**Background**

We sell cleaning machines to contractors and to operators of airports, shopping malls and factories. They cannot staff night shifts and ask for an autonomous floor cleaning robot: a machine that drives itself and sweeps, scrubs and dries hard floors in one pass. It returns by itself to our wall station for water, charging and draining.

**Goals**

- Clean a path at least 500 mm wide and take up loose litter and the dirty water.
- Work 3 hours on a charge, at a mean draw of up to 640 W from 24 V. Recharge within 2 hours.
- Carry up to 90 kg of water, clean and dirty together. At least 30 L of clean water must be usable per fill, with room to recover as much.
- Travel at 0.9 m/s or more, and climb 8 % ramps fully loaded.
- Keep cleaning where the floor's level varies by 15 mm under the machine.
- Stop at stairs and on touching a person. Carry an emergency stop to ISO 13850.
- Let cleaning staff change wear parts on site with at most one hand tool.

**Constraints**

- At most 850 mm wide, to pass 900 mm doorways, 950 mm long and 1,130 mm high, measured over everything that sticks out.
- Dry mass 160 kg.
- The station meets the robot's rear on its centreline: filling at 880 mm above the floor, charging at 580 mm, draining at 370 mm.
- Daily contact with water and detergent, and occasional knocks against kerbs and walls.
- 1,500 machines a year.
- Production cost at most 6,500 euros each. Processes and suppliers are open.

## Design

**What the brief asks in newtons and litres**

The heaviest case is a full machine on the ramp. I expect to miss the dry mass somewhat, so I calculate with 171 kg plus 90 kg of water. The slope takes 261 × 9.81 × 0.08 = 205 N. Rolling at 2 % takes 51 N, and a wet squeegee pressed down with about 125 N drags about 63 N. That is 319 N. Energy is simple: 640 W for 3 h is 1,920 Wh, which is 80 Ah at 24 V without reserve.

**Where 88 litres go**

The water decides the layout. Low tanks would be the most stable. But beside the battery I have a layer 225 mm high and 420 mm wide, and 88 L there would be 930 mm long, the whole machine. So I stack: tools under a chassis plate at 229 mm, battery and electronics on it, a shelf at 465 mm, and two tanks side by side up to 1,005 mm. The water's centre is then 735 mm high. An 8 % side slope shifts it 59 mm, and the wheels' triangle reaches 147 mm to each side there.

Each tank is 198 × 460 × 540 mm. The fan can pull 16 kPa, which puts 0.46 × 0.54 × 16,000 = 4.0 kN on a large wall. Four hollow stays tie the large walls together. I choose rotational moulding in HDPE, because it makes a closed vessel without a seam. Both tanks come from one mould and differ only in their drilled ports, which helps the cost aim.

**Driving**

One steered drive wheel would need all 32 N·m in one motor, and a steering axis besides. Two hub motors, 430 mm apart, share the load at 16 N·m each and steer by their difference. Bought 200 mm hub wheels give 18 N·m rated and 40 peak. At 573 degrees a second they run 1.0 m/s. Their 25 N·m brakes hold 500 N against the slope's 205 N. A swivel caster carries the front.

Each wheel's centre lies 75 mm outboard of its mounting. I allow 2.1 kN for a kerb blow, so the mounting takes 158 N·m. It is a bent saddle of 6 mm S355 with an 8 mm doubler, and an aluminium clamp grips the axle's flats.

**Scrubbing and lifting**

Two 275 mm discs would cover the width, but they take 275 mm of length and throw no litter into a tray. Two counter-rotating rollers of 90 × 550 mm take 185 mm and do both jobs. A motor in line with each roller, one at each side, would make the deck 564 + 2 × 150 = 864 mm wide, over the limit. So the motors lie above the rollers and drive through 15 : 36 toothed belts: 2,400 rpm and 1.6 N·m become 1,000 rpm and 3.8 N·m. One cheek plate serves both ends, since each end drives one roller and carries the other's idler.

Side brushes reach 375 mm from the centreline and sweep litter inward. The squeegee behind is 736 mm wide, with rubber blades forming two suction chambers. A rubber seal shuts them at each end. Glued, it could not be changed on site, so a strap and two M4 screws clamp it to a plate welded between the ribs. It trails on an arm that swings 8 degrees each way. Its hand knobs sit in slots open to the rear, so a snagged squeegee pulls off. For a foot in the middle of the raised bar I take 800 N × 125 mm on a section 174 × 6 mm, which gives 96 MPa, against a yield of about 205 MPa for 304 stainless steel. A foot on the bar's end twists the arm as well, and that must be tried.

Vertical slides would jam in grit. Deck and squeegee each hang on four parallel 120 mm links instead, which keep them level. A self-locking actuator lifts each one 40 mm. Its upper pin rides in a slot with 20 mm either way, so on the floor the tool floats freely and only its weight and two springs press it down. Each pair of springs adds 56 N. Lifting the deck asks less than 250 N of a 750 N actuator. Lifted, its motors reach 222 mm, 7 mm under the chassis plate.

At the foot of a ramp the squeegee, 222 mm behind the axle, must move 222 × 0.08 = 18 mm. The float covers it.

**Making it at 1,500 a year**

A tube frame would need cutting, mitring and large jigs. I use laser-cut and bent sheet, mostly S235 of 3 to 6 mm, with tabs that set the pieces in each other's slots before welding. One side frame blank, in S355, serves both sides. Windows in the sheet save mass. The deck stands in detergent, so its housing is stainless steel.

The covers are moulded ABS, 3.5 mm thick. Vacuum forming has cheaper tools, but the ribs and screw bosses would have to be glued on, and the front shell alone has six bosses. Bosses and ribs have 0.6 degrees of draft. The dark bands, fins and belt covers are moulded in their colour and stay unpainted, again for cost.

Motors, drivers, actuators, battery, computer, sensors, fan, pumps and valves are bought.

**Cables, hoses and safety**

With every load at its rating the battery gives 89 A, through 35 mm² cable and a 100 A fuse. The control board sits on the front bulkhead. Its lower cables pass through a window and are tied to a rail there. The 40 mm suction hose rises through the chassis plate behind the axle with a free loop for lift and swing.

The stop button cuts the contactor that feeds the drives, and the spring brakes close. The computer stays alive. A foam bumper closes an edge switch. Four floor sensors 303 mm up look down at 40 degrees, two ahead and two toward the corners. The front two see the floor 303 / tan 40° = 361 mm ahead of themselves, which is 422 mm ahead of the caster's contact. I estimate 330 mm for a stop from full speed. That is too far once it touches a person, and the foam is only 15 mm thick: a safety laser scanner must see the person first and stop the wheels before the touch. Whether it fits in the lidar's place, and sees someone lying on the floor from there, must be tested.

**Building and servicing**

The frame is welded and coated first. Then come caster, deck, squeegee linkage and wheels, then battery, motor drivers and control board, the shelf, the computer and most sensors, the tanks and fan, and the covers. Squeegee, litter tray, doors and side brushes go on last. Side brushes come off with a thumb screw and the squeegee with its two knobs. Rollers come out sideways behind a hand-pulled door and two screws. Those screws and the screws of the blades and end seals all take a 3 mm hex key. The battery slides out to the left.

**Check against the brief**

- Path: met, 550 mm. Litter and water pick-up: to be tested.
- Three hours: missed, at 2.7 h for 640 W, since the battery gives 1,710 Wh. Even with the fan at half power and the rollers at half speed, 575 W, it is only 1,710 / 575 = 2.97 h. At full power, 950 W, the charge lasts 1.8 h, so the computer throttles fan and rollers to hold the mean at 640 W. The battery must still grow to 100 Ah, which gives 3.3 h and leaves a tenth for ageing. The lift actuators stand close before and behind it, so whether 100 Ah fits in its present case must be checked.
- Recharge: 1.9 h on paper, for 100 Ah at 53 A. The current falls toward the end of a charge, so the 2 h must be tested.
- Water: met, 39 L clean to the overflow and about 36 L dirty to the shut-off. A completely full clean tank can therefore fill the waste tank early, so filling must stop at about 36 L. Carrying 90 kg: missed, the tanks hold 88 L to the brim and about 72 L in use. More needs a longer, heavier machine: would 72 L do for you?
- Speed: met, 1.0 m/s. Ramp: 16 of 18 N·m and 18 of 20 mm of float on paper; to be tested.
- Uneven floor: missed without pivots, and to be tested with them. Deck and squeegee float 20 mm up and down, but their links keep them level, so they cannot tilt with the floor. Each must get a pivot along the direction of travel, below its links and with end stops. The lifted motors have only 7 mm above them and the machine only 5 mm of height to spare, so pads under the chassis plate must press the lifted deck level.
- Stairs and ISO 13850: provided for, to be tested. Touch: missed without the scanner.
- Wear parts with one tool: met for side brushes, rollers, blades and the squeegee's two end seals.
- Width: met, 756 mm with the squeegee swung to either side. Length: met, 850 mm from brush tips to squeegee. Height: met, 1,125 mm at the stop button.
- Dry mass: missed, about 171 kg against 160. With 5 kg more battery, and the scanner and pivots besides, more than 16 kg must come out of the frame; which sheets can be thinner has to be calculated.
- Station heights: met, 880, 580 and 370 mm. Water, detergent and knocks: to be tested.
- Cost: not costed, so whether 6,500 euros is kept isn't shown. Before release the bought units, tools, sheet work and assembly must be priced at 1,500 a year. The shared tank mould, the tabbed sheet frame, the repeated side parts and the unpainted dark covers serve it.

Two more weak spots stay open. Pumps and fuses lie behind covers, cables and hoses, where they are hard to reach. They must move to where taking off one cover bares them. The side covers meet in open butt seams, and I estimate that their free edges give up to 1.7 mm under 10 N, more than the seam's 1.5 mm. Those edges need overlapping lips or more ball studs.

The model that follows does not have the 100 Ah battery, the safety scanner, the pivots with their stops and pads, the thinner sheets, the easier access to pumps and fuses, or the stiffer cover edges. I will not release it without them.

design.py (build123d, millimetres) builds the pieces and their assembly, and ends with product, the parts list, where each made piece names the folder of its shop programs. Part 1 of 5:

FILE: design.py
"""Autonomous floor scrubber. The front is -y, the robot's left is +x, the floor is z = 0."""
import functools
import math

from build123d import *


X, Y, Z = Vector(1, 0, 0), Vector(0, 1, 0), Vector(0, 0, 1)
SIDES = (1, -1)
CUT, KEEP = Mode.SUBTRACT, Mode.INTERSECT
CLEAR = {3: 3.4, 4: 4.5, 5: 5.5, 6: 6.6, 8: 9}  # ISO 273 medium clearance holes


def both(half):
    """An outline that is symmetric about u = 0."""
    return [*half, *[(-c[0], *c[1:]) for c in half[::-1]]]


# ---------------------------------------------------------------- sizes of the skin
WALL, SEAM, DRAFT = 3.5, 1.5, 1
FAR = 450  # beyond the skin on every side
SHOULDER_Z, TILT = 1006, 6
TOP = Plane((0, 0, SHOULDER_Z), X, Z.rotate(Axis.X, TILT))  # the shells' top edge; collar and lid are built on it
LEDGE_UP, RIM_UP, LID_UP, CROWN_UP = 16, 40, 41, 88


def over_top(up):
    return SHOULDER_Z + up / math.cos(math.radians(TILT))


# Rows: height, tilt, half width, front, rear, y of the widest place, fullness at front and rear, waist, sinking for each mm of wall.
# The rows of one band blend; bands meet in a crease.
FOOT_ROW = (25, 0, 330, -389, 342, -85, 3.4, 3.5, 0, 0)
SKIRT_ROW = (212, 0, 326, -384, 342, -85, 3.3, 3.5, 0, 0)
SLOT_ROW = (262, 0, 324, -380, 342, -78, 3.25, 3.5, 11, 0)
HEM_ROW = (312, 0, 322, -376, 342, -70, 3.2, 3.5, 0, 0)
CHEST_ROW = (615, 0, 306, -361, 338, -30, 3.15, 3.4, 0, 0)
CREASE_ROW = (929, 9, 283, -343, 364, 20, 3.15, 3.7, 0, 0)
SHOULDER_ROW = (over_top(9), TILT, 264, -335, 358, 20, 3.2, 3.7, 0, 0.6)
LEDGE_ROW = (over_top(LEDGE_UP), TILT, 253, -327, 346, 20, 3.2, 3.7, 0, 1)
NECK_ROW = (over_top(LEDGE_UP), TILT, 228, -314, 268, 0, 3.2, 3.4, 0, 1)
RIM_ROW = (over_top(RIM_UP), TILT, 226, -314, 263, 0, 3.2, 3.4, 0, 1)
HULL = ((FOOT_ROW, SKIRT_ROW), (SKIRT_ROW, SLOT_ROW), (SLOT_ROW, HEM_ROW), (HEM_ROW, CHEST_ROW, CREASE_ROW),
        (CREASE_ROW, SHOULDER_ROW), (SHOULDER_ROW, LEDGE_ROW), (LEDGE_ROW, NECK_ROW), (NECK_ROW, RIM_ROW))
LIP_ROW = (LID_UP, 0, 236, -319, 279, 5, 3.2, 3.4, 0, 1)
EAVE_ROW = (55, 0, 235, -318, 278, 5, 3.2, 3.4, 0, 0.55)
BROW_ROW = (81, -0.5, 194, -284, 244, 5, 3.6, 3.6, 0, 0.95)
DOME_ROW = (86, -0.2, 165, -245, 190, 5, 3.4, 3.2, 0, 1)
CROWN_ROW = (CROWN_UP, 0, 138, -208, 135, 5, 3.6, 3, 0, 1)
LID = ((LIP_ROW, EAVE_ROW), (EAVE_ROW, BROW_ROW), (BROW_ROW, DOME_ROW), (DOME_ROW, CROWN_ROW))
BUMPER_Z, BUMPER_H = 82, 40
BUMPER = [(BUMPER_Z - BUMPER_H / 2 * math.cos(math.radians(a)), 5 + 10 * math.sin(math.radians(a))) for a in range(10, 171, 40)]  # height, and how far it stands out
EDGE_SWITCH_Z, EDGE_SWITCH_T = (73, 85), 3

SKIRT_Z, SKIRT_END, SKIRT_FLANGE, HEM_Z, REAR_SEAM = 60, -218, 40, 290, 282
FRONT_SEAM = ((-303, HEM_Z), (-263, 1060))
# Outlines seen from the side, as (y, z, radius)
FRONT_OUTLINE = [(-FAR, HEM_Z), *[(y - SEAM / 2, z) for y, z in FRONT_SEAM], (-FAR, FRONT_SEAM[1][1])]
SKIRT_OUTLINE = [(-FAR, SKIRT_Z), (SKIRT_END + 1, SKIRT_Z), (SKIRT_END - 1.5, HEM_Z), (-FAR, HEM_Z)]
SIDE_OUTLINE = [FRONT_SEAM[0], (50, 304, 25), (212, 714), (REAR_SEAM, 730), (REAR_SEAM, 1060), FRONT_SEAM[1]]
PANEL_OUTLINE = [(SKIRT_END + SEAM, 38), (222, 38, 20), (236, 100, 15), (REAR_SEAM, 100), (REAR_SEAM, 730 - SEAM), (213, 714 - SEAM),
                 (214, 625, 300), (94, 249, 85), (SKIRT_END + SEAM, 239)]
DOOR_OUTLINE = [(-260, 0), (165, 0), (125, 198, 55), (-260, 202)]
DOOR_NOTCHES = ((-180, -112), (4, 16), (48, 112))
BAND_OUTLINE = [(-228, 239.2), (100, 239.2, 40), (228, 620), (228, 728), (202, 728), (40, 335), (-228, 335)]
BAND_SEAM_Z, CORNER_PAD, CORNER_PAD_H = 312, [(228, 168, 10), (270, 168, 10), (270, 278, 10), (228, 278, 10)], 6
SCOOP_OUTLINE = [(-270, 322, 5), (-66, 322, 5), (134, 810, 40), (-10, 907, 10), (-270, 864, 5)]
SCOOP_FLOOR = Plane((262, 0, 880), (-0.02, 1, 0), (1, 0.02, 0.106))
FIN_POD = [(-9, 872, 50), (44, 808, 48), (140, 804, 14), (-14, 936, 14)]
FIN_CREST = ((-15, 928), (135, 806))  # the blade's two ends, on the scoop's lip
FIN_HEIGHT, FIN_ARCH, FIN_ROOT, FIN_TAPER, POD_H, POD_TAPER = 38, 440, 24, 6, 16, 10
FIN_WALL, FIN_SLANT, FIN_EYE = 2.5, 45, (-11, 11, -21.5, -16.5)
# Outlines seen from the front, as (x, z, radius)
VISOR_OUTLINE = both([(166, 884, 45), (200, 976), (226, 1060)])
RECESS_OUTLINE, RECESS_BACK = both([(128, 606, 34), (93, 796, 30)]), both([(90, 628, 24), (90, 789, 25)])  # ahead of the skin and behind the floor
RECESS_FLOOR = [(-345, 810), (-345, 737), (-325, 694), (-361, 600)]  # (y, z): level window, slanted window, grille
TAIL_OUTLINE = both([(70, 208, 25), (85, 140), (150, 140, 20), (175, 100, 20), (FAR, 100), (FAR, 1100)])
WINDOW, WINDOW_Z, SMALL_WINDOW, PANE, EYE_X, EYE_D = (182, 50), 763, (88, 22), 2, 65, 20
GRILLE, GRILLE_PITCH, GRILLE_D, GRILLE_Z = (17, 6), 6.3, 3, 654
SLANT = Plane((0, *[(a + b) / 2 for a, b in zip(*RECESS_FLOOR[1:3])]), X, X.cross(Vector(0, *RECESS_FLOOR[1]) - Vector(0, *RECESS_FLOOR[2])))
LIGHT_UP, LIGHT_END, LIGHT_T, LIGHT_LEAD_Y, LIGHT_SOCKET = (1.5, 8.5), -190, 2.5, -336.6, 9
GRIP_Y, GRIP, BUTTON_Y, BUTTON_UP, BEZEL, PEDESTAL_D = -135, (230, 52, 27), 40, 86, (86, 54), 42
LAMP_Y, LAMP_Z, SPRUE_HOLE, STOP_COLLAR = -346, 836, 8, (40, 3)
FIN_VENT, FIN_HOLE, DOCK_CAMERA_Z, DOCK_CAMERA_HOLE, REAR_EYE = (46, 848), 12, 660, 12, (150, 333, 350)
PANEL_GATE, DOOR_GATE, BAND_GATE = (-75, 207), (-85, 42), (8, 243)
POCKET_D, PILOT, SHRINK_PLAY = 12, 3.3, 1.5  # the covers' screw pockets, the bore of their bosses, and their holes' room for shrinkage
MOUTH_D, PLUG_D, PLUG_T, PLUG_L, PLUG_GRIP = 13.5, 18, 2, 8, 0.8  # the pockets in shells and panels are shut by round rubber plugs
PLUG_SLANTS = {"Corner plug": 32.5, "Shoulder plug": 20}  # between head and stem
WEB_T, WEB_H, WEB_DRAFT, GUSSET_SLOPE = 1.7, 13, 0.6, 35  # the ribs behind the covers
SHELL_WEBS = [[(-215, 366), (45, 366)], [(10, 340), (165, 722)], [(120, 700), (250, 790)]]  # (y, z)
PANEL_WEBS = [[(150, 245), (212, 530)], [(-176, 225), (86, 225)]]
HANDLE_PITCH, HANDLE_H, HANDLE_D = 192, 24, 10

# ---------------------------------------------------------------- sizes of the inside
SHEET, GLUE_GAP = 3, 0.1
TENON, TENON_L, TENON_PLAY, MORTISE_W, TENON_X, TENON_ZS = 20, 4, 0.1, 6, 100, (500, 900)  # tabs and slots set the frame's pieces for welding
CHASSIS_Z, FLOOR_Z = 229, 235  # the chassis plate's two faces
FRAME_X, BULKHEAD_Y, DOCK_Y, BRIDGE_Y, LUG_Y = 213, -195, 288, -268, -318  # outer faces
INNER_X = FRAME_X - SHEET
ROOF_Z, SHELF_Z, SHELF_T, TIE_BAR_Z = 292, 465, 5, 326
UNDER_SHELF = SHELF_Z - SHELF_T
SHELF_X, SHELF_SCREW_X, LEDGE, LEDGE_YS = INNER_X - 2, INNER_X - 9, (22, 30), (-167, 0, 162)  # the shelf lies on six ledges
TANK, TANK_X, TANK_Y, TANK_WALL, TANK_R = (198, 460, 540), 103, 47.5, 5, 18  # 44 L each, with room all round for 1 % of moulding scatter
TANK_TOP, TANK_REAR = SHELF_Z + TANK[2], TANK_Y + TANK[1] / 2
STAYS, STAY_D, STAY_FLATS = (2, 2), (70, 44), 16  # hollow tapered stays between the large walls, against the fan's 16 kPa
NECK, NECK_Y, NECK_UP, MOUTH = (140, 350), 30, 47, (118, 328)  # on the top plane: the necks rise through the deck
CAP_PLAY, CAP_GROOVE, CAP_WALL, CAP_SQUEEZE, CAP_SEAL_Z = 0.5, 2.5, 3, 1, (-7, -1)  # the cap's rim and its sponge ring, from the mouth's edge
NECK_PLAY, COLLAR_W, COLLAR_T, COLLAR_GRIP = 4.5, 15, 3, 1  # a rubber collar shuts the gap round each neck
SUMP, SUMP_Y, SUMP_PLAY = (124, 76, 20), 214, 3  # the sump drains its tank and sets it in the shelf
TANK_CLAMP_X, TANK_SCREW_Z, TANK_TAKE_UP, BEAM_T, BEAM_Z = 80, 1026, 5, 4, (994, 1008)
WHEEL_D, WHEEL_W, TRACK, AXLE_Y, AXLE_D, AXLE_FLATS = 200, 55, 430, 188, 20, 17
SADDLE_Z, SADDLE_X, SADDLE_T, SADDLE_PITCH, CLAMP_H, DOUBLER_T = WHEEL_D / 2 + AXLE_FLATS / 2, 140, 6, 28, 30, 8
CASTER_Y, CASTER_D, CASTER_TRAIL, CASTER_PITCH = -287, 80, 28, 42
BRUSH_X, BRUSH_Y, BRUSH_MOTOR_Z, HUB_Z, TUFTS, TUFT_D, TUFT_SLOPE = 232, -288, 80, 36, 8, 6, 32
HUB_R, HUB_WALL, HUB_SEAT, HUB_TOP = 38, 3, 14, 32  # the shaft's end bottoms at the seat
BUMPER_RAIL_Z, BUMPER_RAIL_BACK, BUMPER_SCREW_Z, EDGE_LEAD_Z, EDGE_LEAD_HOLE = BRUSH_MOTOR_Z - 4, -341, 66, 83, 16  # the rail also carries the brush motors
DECK_Y, ROLLER_D, ROLLER_L, ROLLER_GAP = -62, 90, 550, 47.5
CHEEK_X, CHEEK_T, HOOD_Z, HOOD_FRONT, HOOD_REAR = 282, 5, 100, -160, 82
BELT_CENTRES, BELT_TAKE_UP, BIG_TEETH, SMALL_TEETH, BELT_PITCH, BELT_W, PULLEY_Z = 97.3, 1.5, 36, 15, 5, 15, 10.5  # HTD 325-5M-15
GAUGE_X, GAUGE_Z, GAUGE_D, FORK_DROP, FORK_REACH = 108, 34, 50, 42, 30  # 9 clear of the floor: they land at a ramp, or when the rollers are worn to 72
LINK_L, LINK_T, LINK_GAP, LIFT, PIN_D, PIN_PLAY, BUSH_D = 120, 5, 32, 40, 10, 0.1, 12
FLOAT = (-20, 20)  # each actuator hangs in slots, and sinks to their ends before it lifts; an 8 % ramp asks 18 of the squeegee
STROKE = LIFT - FLOAT[0]
SPRING_WIRE, SPRING_D, SPRING_COILS, SPRING_FREE, SPRING_X, ANCHOR_DROP = 1.4, 11, 60, 105, 33.3, 140  # each pair adds 56 N to its tool's weight
LINK_ANGLE = math.degrees(math.asin(LIFT / 2 / LINK_L))
LINK_REACH = LINK_L * math.cos(math.radians(LINK_ANGLE))
POST_W, POST_T, POST_BACK, POST_FRONT = 52, 4, 29, 13  # the channel of posts, hangers and towers, from its pins
LOW_PIN_Z, TOWER_PIN_Z, CARRIER_Y = 136, 422, 231
HIGH_PIN_Z, LIFT_YS = LOW_PIN_Z + LINK_GAP, (DECK_Y, CARRIER_Y)
PIVOT_Y, PIVOT_D, CARRIER_Z, ARM_T, THRUST_T, STOP_R, SWING = 196, 16, 94, 6, 2, 50, 8  # a second pivot, in a curved slot, carries the arm and ends its swing
ARM_Z = CARRIER_Z - THRUST_T - ARM_T - 0.1
ARC_Y, ARC_HALF, BAR_Z, BAR_T, RIB_Z, RIB_T, BLADE_T, STRAP_T = -240, 31.5, 55, 6, 22, 4, 3, 1.5  # the squeegee's centre of curvature and section
FRONT_RIB_R, MIDDLE_RIB_R, REAR_RIB_R, STUB_R, STUB_D, SUCTION_PORT = 613.5, 631, 642.5, 630, 50, (46, 24)
MIDDLE_AT, MIDDLE_HALF, MIDDLE_SCREWS, KEY_HOLE = 15, 12, (-11, 0, 11), 9  # the middle blade is in two halves, which leave the port free
ARM_STEP_Y, ARM_END, KNOB_X, KNOB_Y = 335, 396, 70, 384
SUPPORT_X, SUPPORT_Z = 68, GAUGE_D / 2 + 5  # the blades lie over by 5, and then the support wheels carry the squeegee
BLADE_SCREWS, BLADE_SCREW_Z, GUARD_ANGLE, END_SEAL_ANGLE, END_SEAL_T = (-29.5, -17.7, -5.9, 5.9, 17.7, 29.5), 36, 30.5, 31.2, 6
GUARD_R, BLADE_HALF = 625, 34.5  # the blades stand out past the bar and its guard wheels
BATTERY, BATTERY_Y, GUIDE_T, GUIDE_PLAY = (412, 175, 180), 73, 2, 2
HATCH, HATCH_Z, BATTERY_PAD = (230, 126, 4), 365, (120, 80, 10)  # the battery's pads are squeezed to 7
BATTERY_STRAP, BATTERY_STRAP_Z = (HATCH[0], 84, HATCH[2]), 288  # with the strap off, the battery slides out to the left
TERMINAL_X, TERMINAL_HALF, TERMINAL_Z, DATA_Z = 230, 30, 387, 344  # its sockets stand outside the frame
LEFT_DRIVER_AT = (-50, 530)
FAN_AT, SUCTION_AT, DRAIN_AT, OUTLET_AT, OVERFLOW_AT = (-TANK_X, -119), (-78, SUMP_Y), (-131, SUMP_Y), (107, SUMP_Y), (70, SUMP_Y)
VALVE_AT, STRAINER_AT, CLIFF_AT = (62, -150), (110, 278), (170, 268)
FAN_Z, FAN_D, FAN_EARS, FAN_OUTLET = 386, 132, [(-60, 60), (60, 60), (60, -60)], (0, -75, 25)  # the fan is screwed into the right frame from outside
EXHAUST_AT, SPILL_AT, STUB_Z = (-274, FAN_AT[1]), (60, 255), (215, 262)  # the fan's air and the overflow leave under the chassis
DROP_SENSORS, DROP_DIP = [(92, -322, 0), (165, -305, 40)], 40  # x, y, toe-out. They see the floor 420 ahead of the caster; a stop from 1 m/s takes 330
FILL_Z, CHARGE_Z, DRAIN_Z, SCREEN_Z = 880, 580, 370, 966  # the first three meet the workstation's arms
BOARD, BOARD_R, BOARD_Z, BOARD_LIFT = (220, 100, 1.6), 3, 425, 7
BOARD_HOLES = [(x, y) for x in (-104, 0, 104) for y in (-30, 44)]
HINGE_X, HINGE_Y, HINGE_UP, HINGE_T, HINGE_FOOT, HINGE_SCREW_Y, LID_OPEN = 70, 291, 49, 5, (-30, 30, 296, 331), 313, 90  # on the top plane
LEAF_UP, LID_SCREW_YS = 60, (215, 105)  # the leaves are cranked over the tank caps
MAIN_SWITCH_AT, PANEL_HOLE = (60, -262, RIM_UP), 22.3  # IEC 60947-5-1
LUG_X, LUG_T, LUG_REACH = 188, 5, 45
NOZZLE_X, NOZZLE_Y, INLET_D, JETS, JET_D, SPRAY_T = 52, -147, 6.1, 14, 1, 1.5
HOOK_X, TRAY_Z, TRAY_YS, TRAY_WALL, TRAY_STUD = 150, 19, (38, 81), 2.5, 3
PIPE_D, DRAIN_D, OVERFLOW_D, SPIGOT_D, PIPE_WALL, FILL_D, BUSH_HOLE, LEVEL_AT = 40, 32, 25, 16, 2.3, 20, 26, (165, -146)
SUMP_Z, PIPE_TOP, SUCTION_TOP, OVERFLOW_Z = SHELF_Z - SUMP[2], 970, 928, 965
INLET_AT = (165, 236)  # fill and rinse water fall in from the roofs, through an air gap of 30 over the overflow and over the float's shut-off level
TAIL_FLANGE, TAIL_L = (14, 4), 32  # the hose tails' flanges are heat-fused to the tanks' floors: how much wider than the pipe, and how thick
PIPE_FOOT, PIPE_STAY_Z, PIPE_STAY_REACH = SUMP_Z - TAIL_L, 895, TANK_REAR - TANK_WALL - SUMP_Y
BEND_R, SOCKET_L, SOCKET_GRIP, BALL_D, BALL_SEAT, CAGE_H = 30, 16, 0.8, 42, 32, 72
BEARING, BEARING_SEAT = (12, 28, 8), 27.98  # 6001, in an N7 bore
SHELL_SCREWS = [(-284, 344), (-267, 650), (-250, 956), (258, 765), (239, 1005)]
PANEL_SCREWS, BAND_SCREWS = [(258, 300), (258, 640)], [(136, 453), (-205, 318)]
TAB_X, TAB_T, TAB_YS, TAB_HALF, MAGNET_ZS, MAGNET_SEAT = 296, 5, (-194, 104), 17, (80, 160), 12.3
DOOR_STUD_Z, PANEL_STUD_Z, UPPER_TAB_Y, STAY_STUD, STAY_DROP = 112, 215, -37, (284, 80, 474), 28  # one tab a side stands on the chassis
FOOT_STUD = (276, 190, DOOR_STUD_Z)  # on a tab beside each wheel
STUD_HOLE, STUD_SEAT = 10, 4  # ball studs in the covers snap into rubber sockets in the frame
STUDS = {"door": [(TAB_X, y, DOOR_STUD_Z) for y in TAB_YS], "panel": [*[(TAB_X, y, PANEL_STUD_Z) for y in TAB_YS], FOOT_STUD],
         "band": [(TAB_X, UPPER_TAB_Y, CHASSIS_Z + FLOOR_Z - PANEL_STUD_Z)], "shell": [(TAB_X, UPPER_TAB_Y, CHASSIS_Z + FLOOR_Z - DOOR_STUD_Z), STAY_STUD]}
CABLE_HOLE, HOSE_HOLE, HOSE_AT = 26, 60, (-62, 250, FLOOR_Z)
FRAME_HOLE, FRAME_HOLE_AT = 20, (-228, 800)
GROMMETS = [(258, LEFT_DRIVER_AT[0]), (-258, 75)] + [(s * x, y) for x, y in ((62, 182), (150, -172), (NOZZLE_X, NOZZLE_Y)) for s in SIDES]


# ---------------------------------------------------------------- features
def outline(corners):
    """A face in the XY plane through corners (u, v) or (u, v, radius)."""
    points, turns = [Vector(c[0], c[1]) for c in corners], []
    for k, (corner, p) in enumerate(zip(corners, points)):
        if len(corner) < 3 or not corner[2]:
            turns.append([p])
            continue
        a, b = (points[k - 1] - p).normalized(), (points[(k + 1) % len(points)] - p).normalized()
        half, r = math.acos(a.dot(b)) / 2, corner[2]
        turns.append([p + a * (r / math.tan(half)), p + (a + b).normalized() * (r / math.sin(half) - r), p + b * (r / math.tan(half))])
    edges = []
    for before, turn in zip(turns[-1:] + turns, turns):
        if (turn[0] - before[-1]).length > 1e-6:
            edges.append(Edge.make_line(before[-1], turn[0]))
        if len(turn) == 3:
            edges.append(Edge.make_three_point_arc(*turn))
    return Face(Wire(edges))


def oblong(u0, u1, v0, v1, r=0):
    return [(u0, v0, r), (u1, v0, r), (u1, v1, r), (u0, v1, r)]


def grown(corners, by):
    """The counter-clockwise outline moved outward."""
    points, out = [Vector(c[0], c[1]) for c in corners], []
    for k, (corner, p) in enumerate(zip(corners, points)):
        a, b = (p - points[k - 1]).normalized().cross(Z), (points[(k + 1) % len(points)] - p).normalized().cross(Z)
        q = p + (a + b) * (by / (1 + a.dot(b)))
        out.append((q.X, q.Y, max(corner[2] + math.copysign(1, a.cross(b).Z) * by, 0.5) if len(corner) > 2 and corner[2] else 0))
    return out


def across(axis, at):
    """The sketch plane across an axis: (y, z) across x, (x, z) across y, (x, y) across z."""
    return {"x": Plane.YZ.offset(at), "y": Plane.XZ.offset(-at), "z": Plane.XY.offset(at)}[axis]


def prism(axis, corners, start, end, mode=Mode.ADD):
    """Extrudes an outline along an axis."""
    way = {"x": X, "y": Y, "z": Z}[axis]
    return extrude(across(axis, min(start, end)) * outline(corners), amount=abs(end - start), dir=way, mode=mode)


def block(x0, x1, y0, y1, z0, z1, r=0, mode=Mode.ADD):
    return prism("z", oblong(x0, x1, y0, y1, r), z0, z1, mode)


def oval(size, grow, z0, z1, mode=Mode.ADD):
    """A prism with round ends, long along y."""
    u, v = size[0] / 2 + grow, size[1] / 2 + grow
    return block(-u, u, -v, v, z0, z1, u, mode)


def rods(points, way, d, length, mode=Mode.ADD, draft=0):
    """Round bosses from each point along way; with draft they widen as they go."""
    wider = length * math.tan(math.radians(draft))
    planes = [Plane(Vector(p), z_dir=way) for p in points]
    return add([Solid.make_cone(d / 2, d / 2 + wider, length, p) if draft else Solid.make_cylinder(d / 2, length, p) for p in planes], mode=mode)


def holes(points, way, d, depth, draft=0):
    return rods(points, way, d, depth, CUT, draft)


def turned(profile, mode=Mode.ADD):
    """Revolves a profile of (diameter, z) about the z axis."""
    return revolve(Plane.XZ * outline([(c[0] / 2, *c[1:]) for c in profile]), Axis.Z, mode=mode)


def folded(path, t, bend=1.25):
    """The section of sheet t thick that lies left of path, with an inside radius of bend x t at each bend."""
    points, near, far = [Vector(*p) for p in path], [], []
    for k, p in enumerate(points):
        a = Z.cross((p - points[k - 1] if k else points[1] - p).normalized())
        b = Z.cross((points[k + 1] - p).normalized()) if k + 1 < len(points) else a
        q, turn = p + (a + b) * (t / (1 + a.dot(b))), a.cross(b).Z
        radii = (0, 0) if abs(turn) < 1e-6 else ((bend + 1) * t, bend * t) if turn > 0 else (bend * t, (bend + 1) * t)
        near.append((p.X, p.Y, radii[0]))
        far.append((q.X, q.Y, radii[1]))
    return near + far[::-1]


def grid(us, vs, w, axis="z"):
    """Points in rows and columns on the plane across an axis."""
    return [across(axis, w).from_local_coords((u, v)) for u in us for v in vs]


def ring(d, count, z=0, start=0):
    return [Vector(d / 2, 0, z).rotate(Axis.Z, start + 360 * k / count) for k in range(count)]


def facing(point, way, x_dir=None):
    """The place of a piece whose own z points along way."""
    return Plane(Vector(point), x_dir=x_dir, z_dir=way).location


def blended(start, end):
    """A straight-sided solid between two faces."""
    return Solid.make_loft([start.outer_wire(), end.outer_wire()], ruled=True)


def mirrored(part):
    with BuildPart() as piece:
        add(part.mirror(Plane.YZ))
    return piece.part


# ---------------------------------------------------------------- where the units sit
def on_arc(r, angle, z):
    return Vector(0, r, z).rotate(Axis.Z, -angle) + Y * ARC_Y


def on_top(x, y, up):
    return TOP.from_local_coords((x, y, up))


def plan_points(row, inset=0.0):
    """The left half of a row's outline, from the nose to the tail."""
    _, _, half, front, rear, widest, full_front, full_rear, waist, _ = row
    points = []
    for k in range(25):
        angle = math.radians(7.5 * k)
        depth, n = (widest - front, full_front) if k < 12 else (rear - widest, full_rear)
        u, v = math.sin(angle), -math.cos(angle)
        size = (abs(u) ** n + abs(v) ** n) ** (1 / n)
        p = Vector(half * u / size, widest + depth * v / size)
        normal = Vector(abs(u) ** (n - 1) / half, math.copysign(abs(v) ** (n - 1), v) / depth).normalized()
        fade = min(max((60 - p.Y) / 260, 0), 1)
        points.append(p - normal * (inset + waist * fade * fade * (3 - 2 * fade)))
    return points


def skirt_row(z):
    return [a + (b - a) * (z - FOOT_ROW[0]) / (SKIRT_ROW[0] - FOOT_ROW[0]) for a, b in zip(FOOT_ROW, SKIRT_ROW)]


def on_skirt(k, z):
    """The place on the skirt's face at point k of its outline; negative to the right."""
    low, high, inner = (Vector(math.copysign(p.X, k), p.Y, h) for h, inset in ((z, 0), (z + 1, 0), (z, 1)) for p in [plan_points(skirt_row(h), inset)[abs(k)]])
    along = (inner - low).cross(Z)
    return facing(low, along.cross(high - low), along)


DECK_ENDS = [Location((0, DECK_Y, 0), (0, 0, turn)) for turn in (0, 180)]  # each end drives one roller and idles the other
DRIVE_ENDS = [end * facing((CHEEK_X, -ROLLER_GAP, ROLLER_D / 2), X, Y) for end in DECK_ENDS]
IDLER_ENDS = [end * facing((CHEEK_X, ROLLER_GAP, ROLLER_D / 2), X, Y) for end in DECK_ENDS[::-1]]
MOTOR_ENDS = [end * Pos(0, BELT_CENTRES) for end in DRIVE_ENDS]
SADDLES = [Pos(s * SADDLE_X, AXLE_Y, SADDLE_Z) for s in SIDES] + [Pos(0, CASTER_Y, SADDLE_Z)]
BRUSHES = [Location((s * BRUSH_X, BRUSH_Y, 0), (0, 0, 90 - 90 * s)) for s in SIDES]
TANKS = {s: Pos(s * TANK_X, TANK_Y, SHELF_Z) for s in SIDES}
NECK_PLACE = TANKS[1].inverse() * TOP.location * Pos(TANK_X, NECK_Y, NECK_UP)  # in its tank
TANK_CLAMPS = [Pos(s * TANK_CLAMP_X, DOCK_Y - SHEET, TANK_TOP) for s in SIDES]
LEDGES = [Location((s * INNER_X, y, UNDER_SHELF), (0, 0, 90 - 90 * s)) for s in SIDES for y in LEDGE_YS]
FIN_SEATS = [Location((s * FIN_VENT[0], FIN_VENT[1] - SCOOP_FLOOR.origin.Z), -s * FIN_SLANT) for s in SIDES]  # on the scoops' floors
RIGHT_SCOOP = Plane(*[Vector(-v.X, v.Y, v.Z) for v in (SCOOP_FLOOR.origin, -SCOOP_FLOOR.x_dir, SCOOP_FLOOR.z_dir)])
SIDE_SENSORS = [floor.location * seat for floor, seat in zip((SCOOP_FLOOR, RIGHT_SCOOP), FIN_SEATS)]
EYES = [facing((s * x, y, z), way, X) for (x, y, z), way in (((EYE_X, RECESS_FLOOR[0][0], WINDOW_Z), -Y), (REAR_EYE, Y)) for s in SIDES]
CAMERA_DEPTH, CAMERA_BACK, CAMERA_SHEET = 25, 31, 2
CAMERAS = [facing((0, RECESS_FLOOR[0][0] + CAMERA_BACK, WINDOW_Z), -Y, X), SLANT.offset(-CAMERA_BACK).location]
BOARD_PLACE = facing((0, BULKHEAD_Y - BOARD_LIFT, BOARD_Z), -Y, X)
TUFT_WAY = X.rotate(Axis.Y, TUFT_SLOPE)
TUFT_ROOT = Vector(31, 0, 8)  # on the hub's cone
COVER_EARS, COVER_R, COVER_H, COVER_WALL = [(-33, BELT_CENTRES + 32), (33, BELT_CENTRES + 32), (-44, 66)], 34, 32, 2
RETAINER_T, PULLEY_HUB_Z = 1.5, 6
MOTOR_HOLES, GEARMOTOR_HOLES = ring(54, 4, start=45), grid((-21, 21), (-10, 10), 0)
KNOBS = grid((-KNOB_X, KNOB_X), (KNOB_Y,), BAR_Z + ARM_T)
GUARDS = [on_arc(GUARD_R, s * GUARD_ANGLE, BAR_Z) for s in SIDES]
ARC = Pos(0, ARC_Y, 0)
MIDDLES = [ARC * Rot(0, 0, -s * MIDDLE_AT) for s in SIDES]
MIDDLE_ANGLES = [s * MIDDLE_AT + a for s in SIDES for a in MIDDLE_SCREWS]
SEAL_ENDS = [facing(on_arc(STUB_R, s * END_SEAL_ANGLE, 0), X.rotate(Axis.Z, -s * END_SEAL_ANGLE) * s, Y.rotate(Axis.Z, -s * END_SEAL_ANGLE) * s)
             * Pos(0, 0, -END_SEAL_T / 2) for s in SIDES]  # the end seals' inner faces; z points out of the squeegee
SUPPORTS = [facing((s * SUPPORT_X, ARM_STEP_Y, SUPPORT_Z + FORK_DROP), -Y, X) for s in SIDES]
HATCHES = [facing((s * FRAME_X, BATTERY_Y, z), X * s, Y * s) for s, z in zip(SIDES, (BATTERY_STRAP_Z, HATCH_Z))]
PIVOTS = [Pos(0, y, CARRIER_Z) for y in (PIVOT_Y, PIVOT_Y + STOP_R)]
FAN_PLACE = facing((-FRAME_X, FAN_AT[1], FAN_Z), -X, -Y)
HANDLE_PLACE = TOP.location * Pos(0, GRIP_Y, CROWN_UP - GRIP[2])
EDGE_LEAD = Plane(on_skirt(-2, EDGE_LEAD_Z))
HINGES = [TOP.location * Pos(s * HINGE_X, 0) for s in SIDES]
LUG_SEATS = [(LUG_Y, 385), (-310, 600), (-288, 880)]
LUGS = [Location((s * LUG_X, y, z), (0, 90 - 90 * s, 0)) for s in SIDES for y, z in LUG_SEATS]
FLANGE = 3.5  # of the bought units below: places, and the half pitches of their screws
UNITS = {
    "Computer": ([facing((0, BULKHEAD_Y, 552), -Y, X)], 95, 45),
    "Power box": ([Pos(140, -88, FLOOR_Z)], 50, 56),
    "Motor driver": ([facing((FRAME_X, *LEFT_DRIVER_AT), X, Y), HATCHES[1] * Pos(0, 0, HATCH[2])], 70, 50),
    "Pump": ([Pos(-145, y, FLOOR_Z) for y in (-122, -56)], 20, 27),
    "Lidar": ([Pos(0, -322, ROOF_Z + SHEET)], 40, 22),
    "Speaker": ([facing((0, BRIDGE_Y, GRILLE_Z), -Y, X)], 58, 0),
    "Safety controller": ([Pos(0, -262, ROOF_Z + SHEET)], 68, 0),
    "Drop sensor": ([Location((s * x, y, ROOF_Z + SHEET), (0, 0, s * toe)) for x, y, toe in DROP_SENSORS for s in SIDES], 20, 0),
    "Water valve": ([facing((*VALVE_AT, UNDER_SHELF), -Z, X)], 0, 27),
    "Strainer": ([facing((STRAINER_AT[0], DOCK_Y, STRAINER_AT[1]), Y, -X)], 0, 32),
    "Cliff sensor": ([Pos(s * CLIFF_AT[0], CLIFF_AT[1], FLOOR_Z) for s in SIDES], 20, 0),
    "Drain valve": ([facing((0, DOCK_Y, DRAIN_Z), Y, -X)], 25, 42),
    "Charge contacts": ([facing((0, DOCK_Y, CHARGE_Z), Y, -X)], 62, 28),
    "Docking camera": ([facing((0, DOCK_Y, DOCK_CAMERA_Z), Y, -X)], 24, 0),
    "Fill port": ([facing((0, DOCK_Y, FILL_Z), Y, -X)], 66, 0),
    "Touch screen": ([facing((0, DOCK_Y, SCREEN_Z), Y, -X)], 93, 28),
    "Gauge fork": ([facing((s * GAUGE_X, HOOD_FRONT, GAUGE_Z + FORK_DROP), -Y, X) for s in SIDES], 9, 0),
}


def pattern(u, v):
    return sorted({(a * u, b * v) for a in SIDES for b in SIDES})


def seats(places, points, z):
    return [place * Pos(p[0], p[1], z) for place in places for p in map(tuple, points)]


def flank(points, x=FRAME_X + WALL):
    return [facing((s * x, y, z), X * s) for s in SIDES for y, z in points]


DOWN = Rot(180, 0, 0)
CLAMP_HOLES, CASTER_HOLES = pattern(SADDLE_PITCH, SADDLE_PITCH), pattern(SADDLE_PITCH, CASTER_PITCH)
SCREWS = {  # what they hold: kind, and the seat of each head. Those in tapped metal go in with medium thread lock; it cracks ABS, so those through ABS have a dry nylon patch.
    **{name: ("Screw M4x8" if name == "Water valve" else "Screw M4x10", seats(places, pattern(u, v), FLANGE)) for name, (places, u, v) in UNITS.items()},
    "side shells": ("Cover screw", flank(SHELL_SCREWS)),
    "side panels": ("Cover screw", flank(PANEL_SCREWS)),
    "side bands": ("Cover screw", flank(BAND_SCREWS)),
    "rear shell": ("Cover screw", [facing(p, Y) for p in grid((-160, 160), (290, 950), DOCK_Y + WALL, "y")]),
    "skirt": ("Cover screw", [Pos(s * x, y, FLOOR_Z + WALL) for s in SIDES for x, y in ((110, -346), (272, -245))]),
    "collar": ("Cover screw", seats([TOP.location], [(-80, -212), (80, -212)], RIM_UP)),
    "shelf": ("Cover screw", [Pos(p) for p in grid((-SHELF_SCREW_X, SHELF_SCREW_X), LEDGE_YS, SHELF_Z)]),
    "tank clamps": ("Cover screw", [facing((s * TANK_CLAMP_X + u, DOCK_Y, TANK_SCREW_Z), Y) for s in SIDES for u in (-18, 18)]),
    "deck beam": ("Cover screw", [facing((x, DOCK_Y, TANK_SCREW_Z), Y) for x in (-17, -32)]),
    "hatches": ("Cover screw", [p for place, v in zip(HATCHES, (32, 45)) for p in seats([place], pattern(HATCH[0] / 2 - 10, v), HATCH[2])]),
    "Fan": ("Screw M4x10", seats([FAN_PLACE], FAN_EARS, FLANGE)),
    "bumper": ("Screw M4x10", [on_skirt(k, BUMPER_SCREW_Z) for k in (-3, -1, 1, 3)]),
    "lid handle": ("Cover screw", [p * DOWN for p in seats([HANDLE_PLACE], pattern(HANDLE_PITCH / 2, 0), -WALL)]),
    "ledge": ("Cover screw", seats([TOP.location], [(-18, HINGE_SCREW_Y), (18, HINGE_SCREW_Y)], LEDGE_UP)),
    "lugs": ("Cover screw", flank([(y + LUG_REACH, z) for y, z in LUG_SEATS], FRAME_X)),
    "idler plates": ("Cover screw", seats(IDLER_ENDS, [(-22, 64), (34, 64)], SHEET)),
    "roller motors": ("Screw M5x12", seats(MOTOR_ENDS, MOTOR_HOLES, 0)),
    "brush motors": ("Screw M5x12", [p * DOWN for p in seats(BRUSHES, GEARMOTOR_HOLES, BRUSH_MOTOR_Z - POST_T)]),
    "hinges": ("Screw M5x12", seats(HINGES, [(-13, HINGE_SCREW_Y), (13, HINGE_SCREW_Y)], LEDGE_UP - WALL + HINGE_T)),
    "idler stubs": ("Screw M6x12", seats(IDLER_ENDS, [(0, 0)], SHEET)),
    "front shell": ("Tapping screw", [p * facing(Y * LUG_T, Y) for p in LUGS]),
    "lid": ("Tapping screw", [p * DOWN for p in seats(HINGES, [(0, y) for y in LID_SCREW_YS], LEAF_UP - HINGE_T / 2)]),
    "bearing housings": ("Screw M4x10", seats(DRIVE_ENDS, ring(48, 3, start=90), 4 + RETAINER_T)),
    "belt covers": ("Screw M4x8", seats(DRIVE_ENDS, COVER_EARS, COVER_WALL)),
    "camera bracket": ("Screw M4x10", [facing((s * 30, BRIDGE_Y - CAMERA_SHEET, 822), -Y) for s in SIDES]),
    "rear blade": ("Screw M4x10", [facing(on_arc(REAR_RIB_R + RIB_T + BLADE_T + STRAP_T, a, BLADE_SCREW_Z), Y.rotate(Axis.Z, -a)) for a in BLADE_SCREWS]),
    "front blade": ("Screw M4x10", [facing(on_arc(FRONT_RIB_R - BLADE_T - STRAP_T, a, BLADE_SCREW_Z), -Y.rotate(Axis.Z, -a)) for a in BLADE_SCREWS]),
    "middle blade": ("Screw M4x8", [facing(on_arc(MIDDLE_RIB_R - BLADE_T - STRAP_T, a, BLADE_SCREW_Z), -Y.rotate(Axis.Z, -a)) for a in MIDDLE_ANGLES]),
    "end seals": ("Screw M4x12", seats(SEAL_ENDS, [(-6, BLADE_SCREW_Z), (6, BLADE_SCREW_Z)], END_SEAL_T + STRAP_T)),
    "support forks": ("Screw M4x8", seats(SUPPORTS, pattern(*UNITS["Gauge fork"][1:]), FLANGE)),
    "cameras": ("Screw M3x6", [p * DOWN for p in seats(CAMERAS, pattern(22.5, 0), -CAMERA_SHEET)]),
    "board": ("Screw M3x6", seats([BOARD_PLACE], BOARD_HOLES, BOARD[2])),
    "axle clamps": ("Screw M8x55", [p * DOWN for p in seats(SADDLES[:2], CLAMP_HOLES, -CLAMP_H)]),  # 9 N m
    "caster": ("Screw M8x20", [p * DOWN for p in seats(SADDLES[2:], CASTER_HOLES, -4)]),
    "pivot": ("Screw M8x20", seats(PIVOTS, [(0, 0)], HOOD_Z - CARRIER_Z)),
    "roller pulleys": ("Set screw M5", [end * facing((13, 0, PULLEY_Z + 9), X) for end in DRIVE_ENDS]),
    "motor pulleys": ("Set screw M4", [end * facing((10, 0, PULLEY_HUB_Z), X) for end in MOTOR_ENDS]),
    "brush hubs": ("Thumb screw", [p * DOWN for p in seats(BRUSHES, [(0, 0)], HUB_Z + HUB_SEAT - HUB_WALL)]),
}
THREAD = {"Screw M3x6": 3, "Screw M4x12": 4, "Screw M4x10": 4, "Screw M4x8": 4, "Cover screw": 5, "Screw M5x12": 5, "Screw M6x12": 6, "Screw M8x20": 8, "Screw M8x55": 8, "Tapping screw": 4,
          "Set screw M4": 4, "Set screw M5": 5, "Thumb screw": 5}
WELD_NUT = {4: (9, 3.5, 6), 5: (10, 4, 7)}  # DIN 929: flats, height, pilot
NUTTED = {  # screws that end in a weld nut behind thin sheet: that sheet, and what they clamp to it
    **{name: ("Side frame", WALL) for name in ("side shells", "side panels", "side bands")}, "hatches": ("Side frame", HATCH[2]),
    **{name: ("Dock plate", FLANGE) for name in ("Drain valve", "Strainer", "Charge contacts", "Docking camera", "Fill port", "Touch screen")},
    "rear shell": ("Dock plate", WALL), "ledge": ("Dock plate", WALL), "hinges": ("Dock plate", HINGE_T), "Computer": ("Bulkhead", FLANGE), "collar": ("Bulkhead", WALL),
    **{name: ("Slot roof", FLANGE) for name in ("Lidar", "Safety controller", "Drop sensor")}, "Fan": ("Side frame", FLANGE), "Motor driver": ("Side frame", FLANGE),
    "Speaker": ("Sensor bridge", FLANGE), "camera bracket": ("Sensor bridge", CAMERA_SHEET), "Gauge fork": ("Deck hood", FLANGE)}


def screw_axes(group, place=Location()):
    """The seat of each head and the way it looks, as the piece at that place sees them."""
    return [(plane.origin, plane.z_dir) for plane in (Plane(place.inverse() * seat) for seat in SCREWS[group][1])]


def screw_holes(*groups, tapped=False, place=Location(), depth=14, wider=0):
    """Clearance holes, or tapped ones at the major diameter, under the screws of these groups."""
    sizes = [THREAD[SCREWS[group][0]] for group in groups]
    add([Solid.make_cylinder((d if tapped else CLEAR[d] + wider) / 2, depth + 1, Plane(p + way, z_dir=-way))
         for group, d in zip(groups, sizes) for p, way in screw_axes(group, place)], mode=CUT)


def nut_seats(group):
    """The screws of a group that end in weld nuts; the right motor driver's go into its hatch."""
    return SCREWS[group][1][:4 if group == "Motor driver" else None]


def nut_holes(sheet):
    for group in (name for name, (host, _) in NUTTED.items() if host == sheet):
        axes, d = [Plane(seat) for seat in nut_seats(group)], WELD_NUT[THREAD[SCREWS[group][0]]][2] + 0.1
        if sheet == "Side frame":  # one piece serves both sides
            holes(sorted({(0, round(p.origin.Y, 2), round(p.origin.Z, 2)) for p in axes}), X, d, FAR)
        else:
            holes([p.origin for p in axes], -axes[0].z_dir, d, 10)


# ---------------------------------------------------------------- the skin
def plan(row, wall=0.0, from_nose=False):
    """A row's closed outline, wall inside the skin; it starts at the tail or at the nose."""
    left, slope = plan_points(row, wall), math.tan(math.radians(row[1]))
    halves = ((1, left[:0:-1]), (-1, left[:-1]))[::-1 if from_nose else 1]
    points = [Vector(s * p.X, p.Y, row[0] + slope * p.Y - row[9] * wall * math.hypot(1, slope)) for s, half in halves for p in half]
    return Wire([Edge.make_spline(points, periodic=True, parameters=list(range(len(points) + 1)))])


def lofted(bands, wall=0.0, from_nose=False):
    """A solid through bands of rows."""
    faces = [Face(plan(row, wall, from_nose)) for row in (bands[0][0], bands[-1][-1])]
    for rows in bands:
        wires = [plan(row, wall, from_nose) for row in rows]
        faces += [Face(wires[0], wires[1:])] if rows[0][:2] == rows[-1][:2] else Solid.make_loft(wires).faces().filter_by(GeomType.BSPLINE)
    return Solid(Shell(faces)).fix()


@functools.cache
def hull(wall=0.0, from_nose=False):
    return lofted(HULL, wall, from_nose)


def mouth(point):
    """Where a pocket at this point opens in the left side of the skin, and the way the skin looks there."""
    return max(hull().find_intersection_points(Axis(point, X)), key=lambda hit: hit[0].X)


PLUGGED = ("side shells", "side panels")


def pockets(group, wall):
    """The screw pockets of a cover, wall inside its face."""
    for p, way in screw_axes(group):
        if way.X > -0.5:
            d = MOUTH_D - 2 * (mouth(p)[0].X - p.X) * math.tan(math.radians(DRAFT)) if group in PLUGGED else POCKET_D
            holes([p - way * wall], way, d + 1.4 * wall, 130, draft=DRAFT)


@functools.cache
def plug_seats(name):
    """The cover and the place of each plug of one kind."""
    found = []
    for group, cover in zip(PLUGGED, ("shell", "panel")):
        for at, out in (mouth(p) for p, way in screw_axes(group) if way.X > 0):
            if abs(out.get_angle(X) - PLUG_SLANTS[name]) < 5:
                found += [(f"{side} {cover}-1", facing((s * at.X, at.Y, at.Z), X * s, (0, out.Y, out.Z))) for s, side in zip(SIDES, ("Left", "Right"))]
    return found


def plug(name):
    """A round head that lies on the skin, on a hollow stem along the pocket."""
    stem = MOUTH_D + PLUG_GRIP
    with BuildPart() as piece:
        skin_plane = Plane.XY.rotated((0, PLUG_SLANTS[name], 0))
        turned([(stem - 3, -PLUG_L), (stem - 1.4, -PLUG_L), (stem - 0.2, 1 - PLUG_L), (stem + 0.2, PLUG_L), (stem - 3.4, PLUG_L)])
        split(bisect_by=skin_plane.offset(PLUG_T / 4), keep=Keep.BOTTOM)
        with BuildSketch(skin_plane):
            Circle(PLUG_D / 2)
        with BuildSketch(Plane(Pos(0, 0, PLUG_T) * skin_plane.location)):
            Circle(PLUG_D / 2 - 0.1)
        loft()
    return piece.part


def make_corner_plug():
    return plug("Corner plug")


def make_shoulder_plug():
    return plug("Shoulder plug")


def boss(point, way, bore, length=70):
    """A hollow boss, from its free end toward the cover."""
    plane, lean = Plane(Vector(point), z_dir=way), length * math.tan(math.radians(0.6))
    return Solid.make_cone(bore / 2 + 2.2, bore / 2 + 2.2 + lean, length, plane) - Solid.make_cone(bore / 2, bore / 2 - lean, length, plane)


def web(start, end, way, depth=50):
    """A rib, from its crest toward the cover."""
    side, lean = (end - start).cross(way).normalized(), math.tan(math.radians(WEB_DRAFT))
    section = [start + way * h + side * s * (WEB_T / 2 + h * lean) for h, s in ((0, 1), (depth, 1), (depth, -1), (0, -1))]
    return Solid.extrude(Face(Wire.make_polygon(section)), end - start)


def braced_boss(point, way):
    """A screw boss with four gussets."""
    with BuildPart() as braced:
        add(boss(point, way, PILOT))
        for out in (Z, -Z, Z.cross(way), way.cross(Z)):
            top = point + out * (PILOT / 2 + 1.1) + way
            add(web(top, top + (way + out * math.tan(math.radians(GUSSET_SLOPE))) * 45, way))
    return braced.part


def behind(cover, webs=()):
    """What stands behind a side cover: the bosses of its ball studs, and its ribs."""
    crests = [[max((p for p, _ in hull(WALL).find_intersection_points(Axis((0, *at), X))), key=X.dot) - X * WEB_H for at in ends] for ends in webs]
    return [braced_boss(Vector(p) + X * STUD_SEAT, X) for p in STUDS[cover]] + [web(*crest, X) for crest in crests]


def scoop(wall):
    """The hollow in each side, which runs out toward the front."""
    flat = [(y, z - SCOOP_FLOOR.origin.Z, r) for y, z, r in SCOOP_OUTLINE]
    return blended(SCOOP_FLOOR.offset(-wall) * outline(grown(flat, 0.65 * wall)), SCOOP_FLOOR.offset(40 - wall) * outline(grown(flat, 0.65 * wall + 18)))

def recess(wall):
    """The hollow in the front for the cameras and the speaker."""
    floor = [c[:2] for c in folded(RECESS_FLOOR, wall)[:3:-1]] if wall else RECESS_FLOOR
    with BuildPart() as hollow:
        add(blended(across("y", -318) * outline(grown(RECESS_BACK, 1.1 * wall)), across("y", -372) * outline(grown(RECESS_OUTLINE, 1.1 * wall))))
        prism("x", [*floor, (-FAR, floor[-1][1]), (-FAR, floor[0][1])], -FAR, FAR, KEEP)
    return hollow.part


def corner_pad(wall):
    """The raised pad low on each rear corner."""
    return hull(wall - CORNER_PAD_H) & blended(across("x", 240) * outline(grown(CORNER_PAD, 2 - wall)), across("x", 330) * outline(grown(CORNER_PAD, -2 - wall)))


@functools.cache
def skin(cover, wall=0.0):
    """The hull with the hollows of one cover, wall inside that cover's face."""
    with BuildPart() as body:
        add(hull(wall + (WALL + 0.5) * (cover == "side bands"), cover == "rear shell"))
        if cover == "side shells":
            add(scoop(wall), mode=CUT)
        if cover == "side panels":
            add(corner_pad(wall))
        if cover == "front shell":
            add(recess(wall), mode=CUT)
        else:
            pockets(cover, wall)
    return body.part


def above_top(up=0.0):
    return TOP.offset(up) * Solid.make_box(2 * FAR, 2 * FAR, 200, Plane((-FAR, -FAR, 0)))


def gate_land(cover, gate):  # where the sprue is cut off
    rods([(cover.bounding_box().max.X + 0.1, *gate)], -X, 5, 1.2)


def side_view(corners):
    return Solid.extrude(across("x", -FAR) * outline(corners), X * 2 * FAR)


def stadium(size):
    return oblong(-size[0] / 2, size[0] / 2, -size[1] / 2, size[1] / 2, size[1] / 2)


def make_front_shell(drilled=True):
    bosses = [braced_boss(p - way * LUG_T, -way) for p, way in screw_axes("front shell")]
    with BuildPart() as shell:
        add(skin("front shell"))
        add(side_view(FRONT_OUTLINE) + bosses, mode=KEEP)
        add(above_top(), mode=CUT)
        prism("y", VISOR_OUTLINE, -FAR, 0, CUT)
        add(skin("front shell", WALL) - bosses, mode=CUT)
        with BuildSketch(across("y", -310)):
            with Locations((0, WINDOW_Z)):
                SlotOverall(80, 14)
                with GridLocations(2 * EYE_X, 0, 2, 1):
                    Circle(EYE_D / 2)
            with Locations((0, SLANT.origin.Z)):
                SlotOverall(78, 12)
            with Locations((0, GRILLE_Z)), GridLocations(GRILLE_PITCH, GRILLE_PITCH, *GRILLE):
                Circle(GRILLE_D / 2)
        extrude(amount=70, mode=CUT)
        if drilled:
            holes([(0, -310, LAMP_Z)], -Y, SPRUE_HOLE, 70)
    return shell.part


@functools.cache
def make_left_shell(drilled=True):
    inside = behind("shell", SHELL_WEBS)
    with BuildPart() as shell:
        add(skin("side shells"))
        prism("x", SIDE_OUTLINE, 0, FAR, KEEP)
        add(above_top(), mode=CUT)
        add(skin("side shells", WALL) - inside, mode=CUT)
        screw_holes("side shells", depth=WALL + 1, wider=SHRINK_PLAY)
        if drilled:
            holes([(0, *FIN_VENT)], X, FIN_HOLE, FAR)  # the sprue is drilled out for the side sensor's plug
    return shell.part


def make_right_shell():
    return mirrored(make_left_shell())


@functools.cache
def make_left_panel():
    inside = behind("panel", PANEL_WEBS)
    with BuildPart() as panel:
        add(skin("side panels"))
        prism("x", PANEL_OUTLINE, 0, FAR, KEEP)
        prism("x", grown(DOOR_OUTLINE, SEAM), 0, FAR, CUT)
        add(skin("side panels", WALL) - inside, mode=CUT)
        screw_holes("side panels", depth=WALL + 1, wider=SHRINK_PLAY)
        gate_land(panel.part, PANEL_GATE)
    return panel.part


def make_right_panel():
    return mirrored(make_left_panel())


@functools.cache
def make_left_door():
    inside = behind("door") + [boss(p, X, MAGNET_SEAT) for p in grid(TAB_YS, MAGNET_ZS, TAB_X, "x")]  # magnet seats
    with BuildPart() as door:
        add(hull())
        prism("x", DOOR_OUTLINE, 0, FAR, KEEP)
        prism("x", PANEL_OUTLINE, 0, FAR, KEEP)
        for y0, y1 in DOOR_NOTCHES:
            prism("x", oblong(y0, y1, 0, 49, 4), 0, FAR, CUT)
        add(hull(WALL) - inside, mode=CUT)
        gate_land(door.part, DOOR_GATE)
    return door.part


def make_right_door():
    return mirrored(make_left_door())


@functools.cache
def make_left_band():
    inside = behind("band")
    with BuildPart() as band:
        add(skin("side bands"))
        prism("x", BAND_OUTLINE, 0, FAR, KEEP)
        add(skin("side bands", WALL) - inside, mode=CUT)
        add(side_view(oblong(0, FAR, BAND_SEAM_Z, BAND_SEAM_Z + SEAM)) - hull(WALL + 1.3), mode=CUT)
        screw_holes("side bands", depth=WALL + 1, wider=SHRINK_PLAY)
        gate_land(band.part, BAND_GATE)
    return band.part


def make_right_band():
    return mirrored(make_left_band())


def fin_body(wall=0.0):
    """A low pod over the side sensor, and behind it a blade with an arched crest."""
    pod = [(y, z - SCOOP_FLOOR.origin.Z, r) for y, z, r in FIN_POD]
    top, foot = (Vector(y, z - SCOOP_FLOOR.origin.Z) for y, z in FIN_CREST)
    along, blade = facing((top + foot) / 2, Z, foot - top), oblong(-abs(top - foot) / 2, abs(top - foot) / 2, -FIN_ROOT / 2, FIN_ROOT / 2, FIN_ROOT / 2 - 1)
    with BuildPart() as body:
        add(along * blended(Pos(0, 0, -1) * outline(grown(blade, -wall)), Pos(0, 0, FIN_HEIGHT + 1) * outline(grown(blade, -FIN_TAPER - wall))))
        add(along * Solid.make_cylinder(FIN_ARCH - wall, 2 * FIN_ROOT, Plane((0, -FIN_ROOT, FIN_HEIGHT - FIN_ARCH), X, Y)), mode=KEEP)
        add(blended(Pos(0, 0, -1) * outline(grown(pod, -1.2 * wall)), Pos(0, 0, POD_H - wall) * outline(grown(pod, -POD_TAPER - 0.6 * wall))))
    return body.part


def under_fin():
    """The side shell's body, as the fin sees it."""
    return (hull() - scoop(0)).transform_shape(SCOOP_FLOOR.forward_transform)


def fin_eye():  # the side sensor looks out here
    eye = oblong(*FIN_EYE, 2)
    return FIN_SEATS[0] * blended(Pos(0, 0, 1) * outline(eye), Pos(0, 0, POD_H + 1) * outline(grown(eye, 3)))


@functools.cache
def make_left_fin():
    with BuildPart() as fin:
        add(fin_body())
        add([fin_body(FIN_WALL), under_fin()], mode=CUT)
        add(fin_eye(), mode=CUT)
    return fin.part


def make_right_fin():
    return mirrored(make_left_fin())


def make_rear_shell(drilled=True):
    with BuildPart() as shell:
        add(skin("rear shell"))
        prism("y", TAIL_OUTLINE, REAR_SEAM + SEAM, FAR, KEEP)
        add(above_top(), mode=CUT)
        add(skin("rear shell", WALL), mode=CUT)
        screw_holes("rear shell", depth=WALL + 1, wider=SHRINK_PLAY)
        with BuildSketch(across("y", FAR)):
            for z, width, height in ((SCREEN_Z, 172, 96), (FILL_Z, 62, 46), (CHARGE_Z, 110, 76), (DRAIN_Z + 10, 40, 60)):
                with Locations((0, z)):
                    RectangleRounded(width, height, 9)
            with Locations(STRAINER_AT):
                Circle(24)
            with Locations((0, REAR_EYE[2])), GridLocations(2 * REAR_EYE[0], 0, 2, 1):
                Circle(EYE_D / 2)
        extrude(amount=FAR - DOCK_Y, mode=CUT)
        if drilled:
            holes([(0, DOCK_Y, DOCK_CAMERA_Z)], Y, DOCK_CAMERA_HOLE, 70)
    return shell.part


def skirt_body(wall=0.0):
    with BuildPart() as body:
        add(hull(wall))
        block(-FAR, FAR, -FAR, FAR, 0, FLOOR_Z + WALL - wall, mode=KEEP)
    return body.part


def make_front_skirt(drilled=True):
    with BuildPart() as skirt:
        add(skirt_body())
        add(side_view(SKIRT_OUTLINE), mode=KEEP)
        add(skirt_body(WALL), mode=CUT)
        extrude(Face(plan(SKIRT_ROW, SKIRT_FLANGE + 6)), amount=50, dir=Z, mode=CUT)
        screw_holes("skirt", depth=WALL, wider=SHRINK_PLAY)
        if drilled:
            screw_holes("bumper", depth=WALL + 1, wider=0.5)
            holes([EDGE_LEAD.origin + EDGE_LEAD.z_dir], -EDGE_LEAD.z_dir, EDGE_LEAD_HOLE, WALL + 2)  # for the edge switch's plug
    return skirt.part


def make_bumper():  # self-skinned foam, so that about 50 N closes the switch behind it
    with BuildPart() as bumper:
        add(Solid.make_loft([plan(skirt_row(z), -out) for z, out in BUMPER]))
        block(-FAR, FAR, -FAR, SKIRT_END, 0, HEM_Z, mode=KEEP)
        add(hull(), mode=CUT)
        add(hull(-EDGE_SWITCH_T) & Solid.make_box(2 * FAR, FAR, EDGE_SWITCH_Z[1] - EDGE_SWITCH_Z[0], Plane((-FAR, -FAR, EDGE_SWITCH_Z[0]))), mode=CUT)
        for p, _ in screw_axes("bumper"):
            prism("y", oblong(p.X - 5, p.X + 5, 0, BUMPER_SCREW_Z + 4.5, 4.5), -FAR, 0, CUT)
    return bumper.part


def make_edge_switch():
    with BuildPart() as strip:
        add(hull(0.3 - EDGE_SWITCH_T))
        block(-FAR, FAR, -FAR, SKIRT_END - 1, EDGE_SWITCH_Z[0] + 0.3, EDGE_SWITCH_Z[1] - 0.3, mode=KEEP)
        add(hull(), mode=CUT)
    return strip.part


def visor_region(gap):
    with BuildPart() as region:
        add(above_top(gap))
        prism("y", grown(VISOR_OUTLINE, -gap), -FAR, -200)
    return region.part
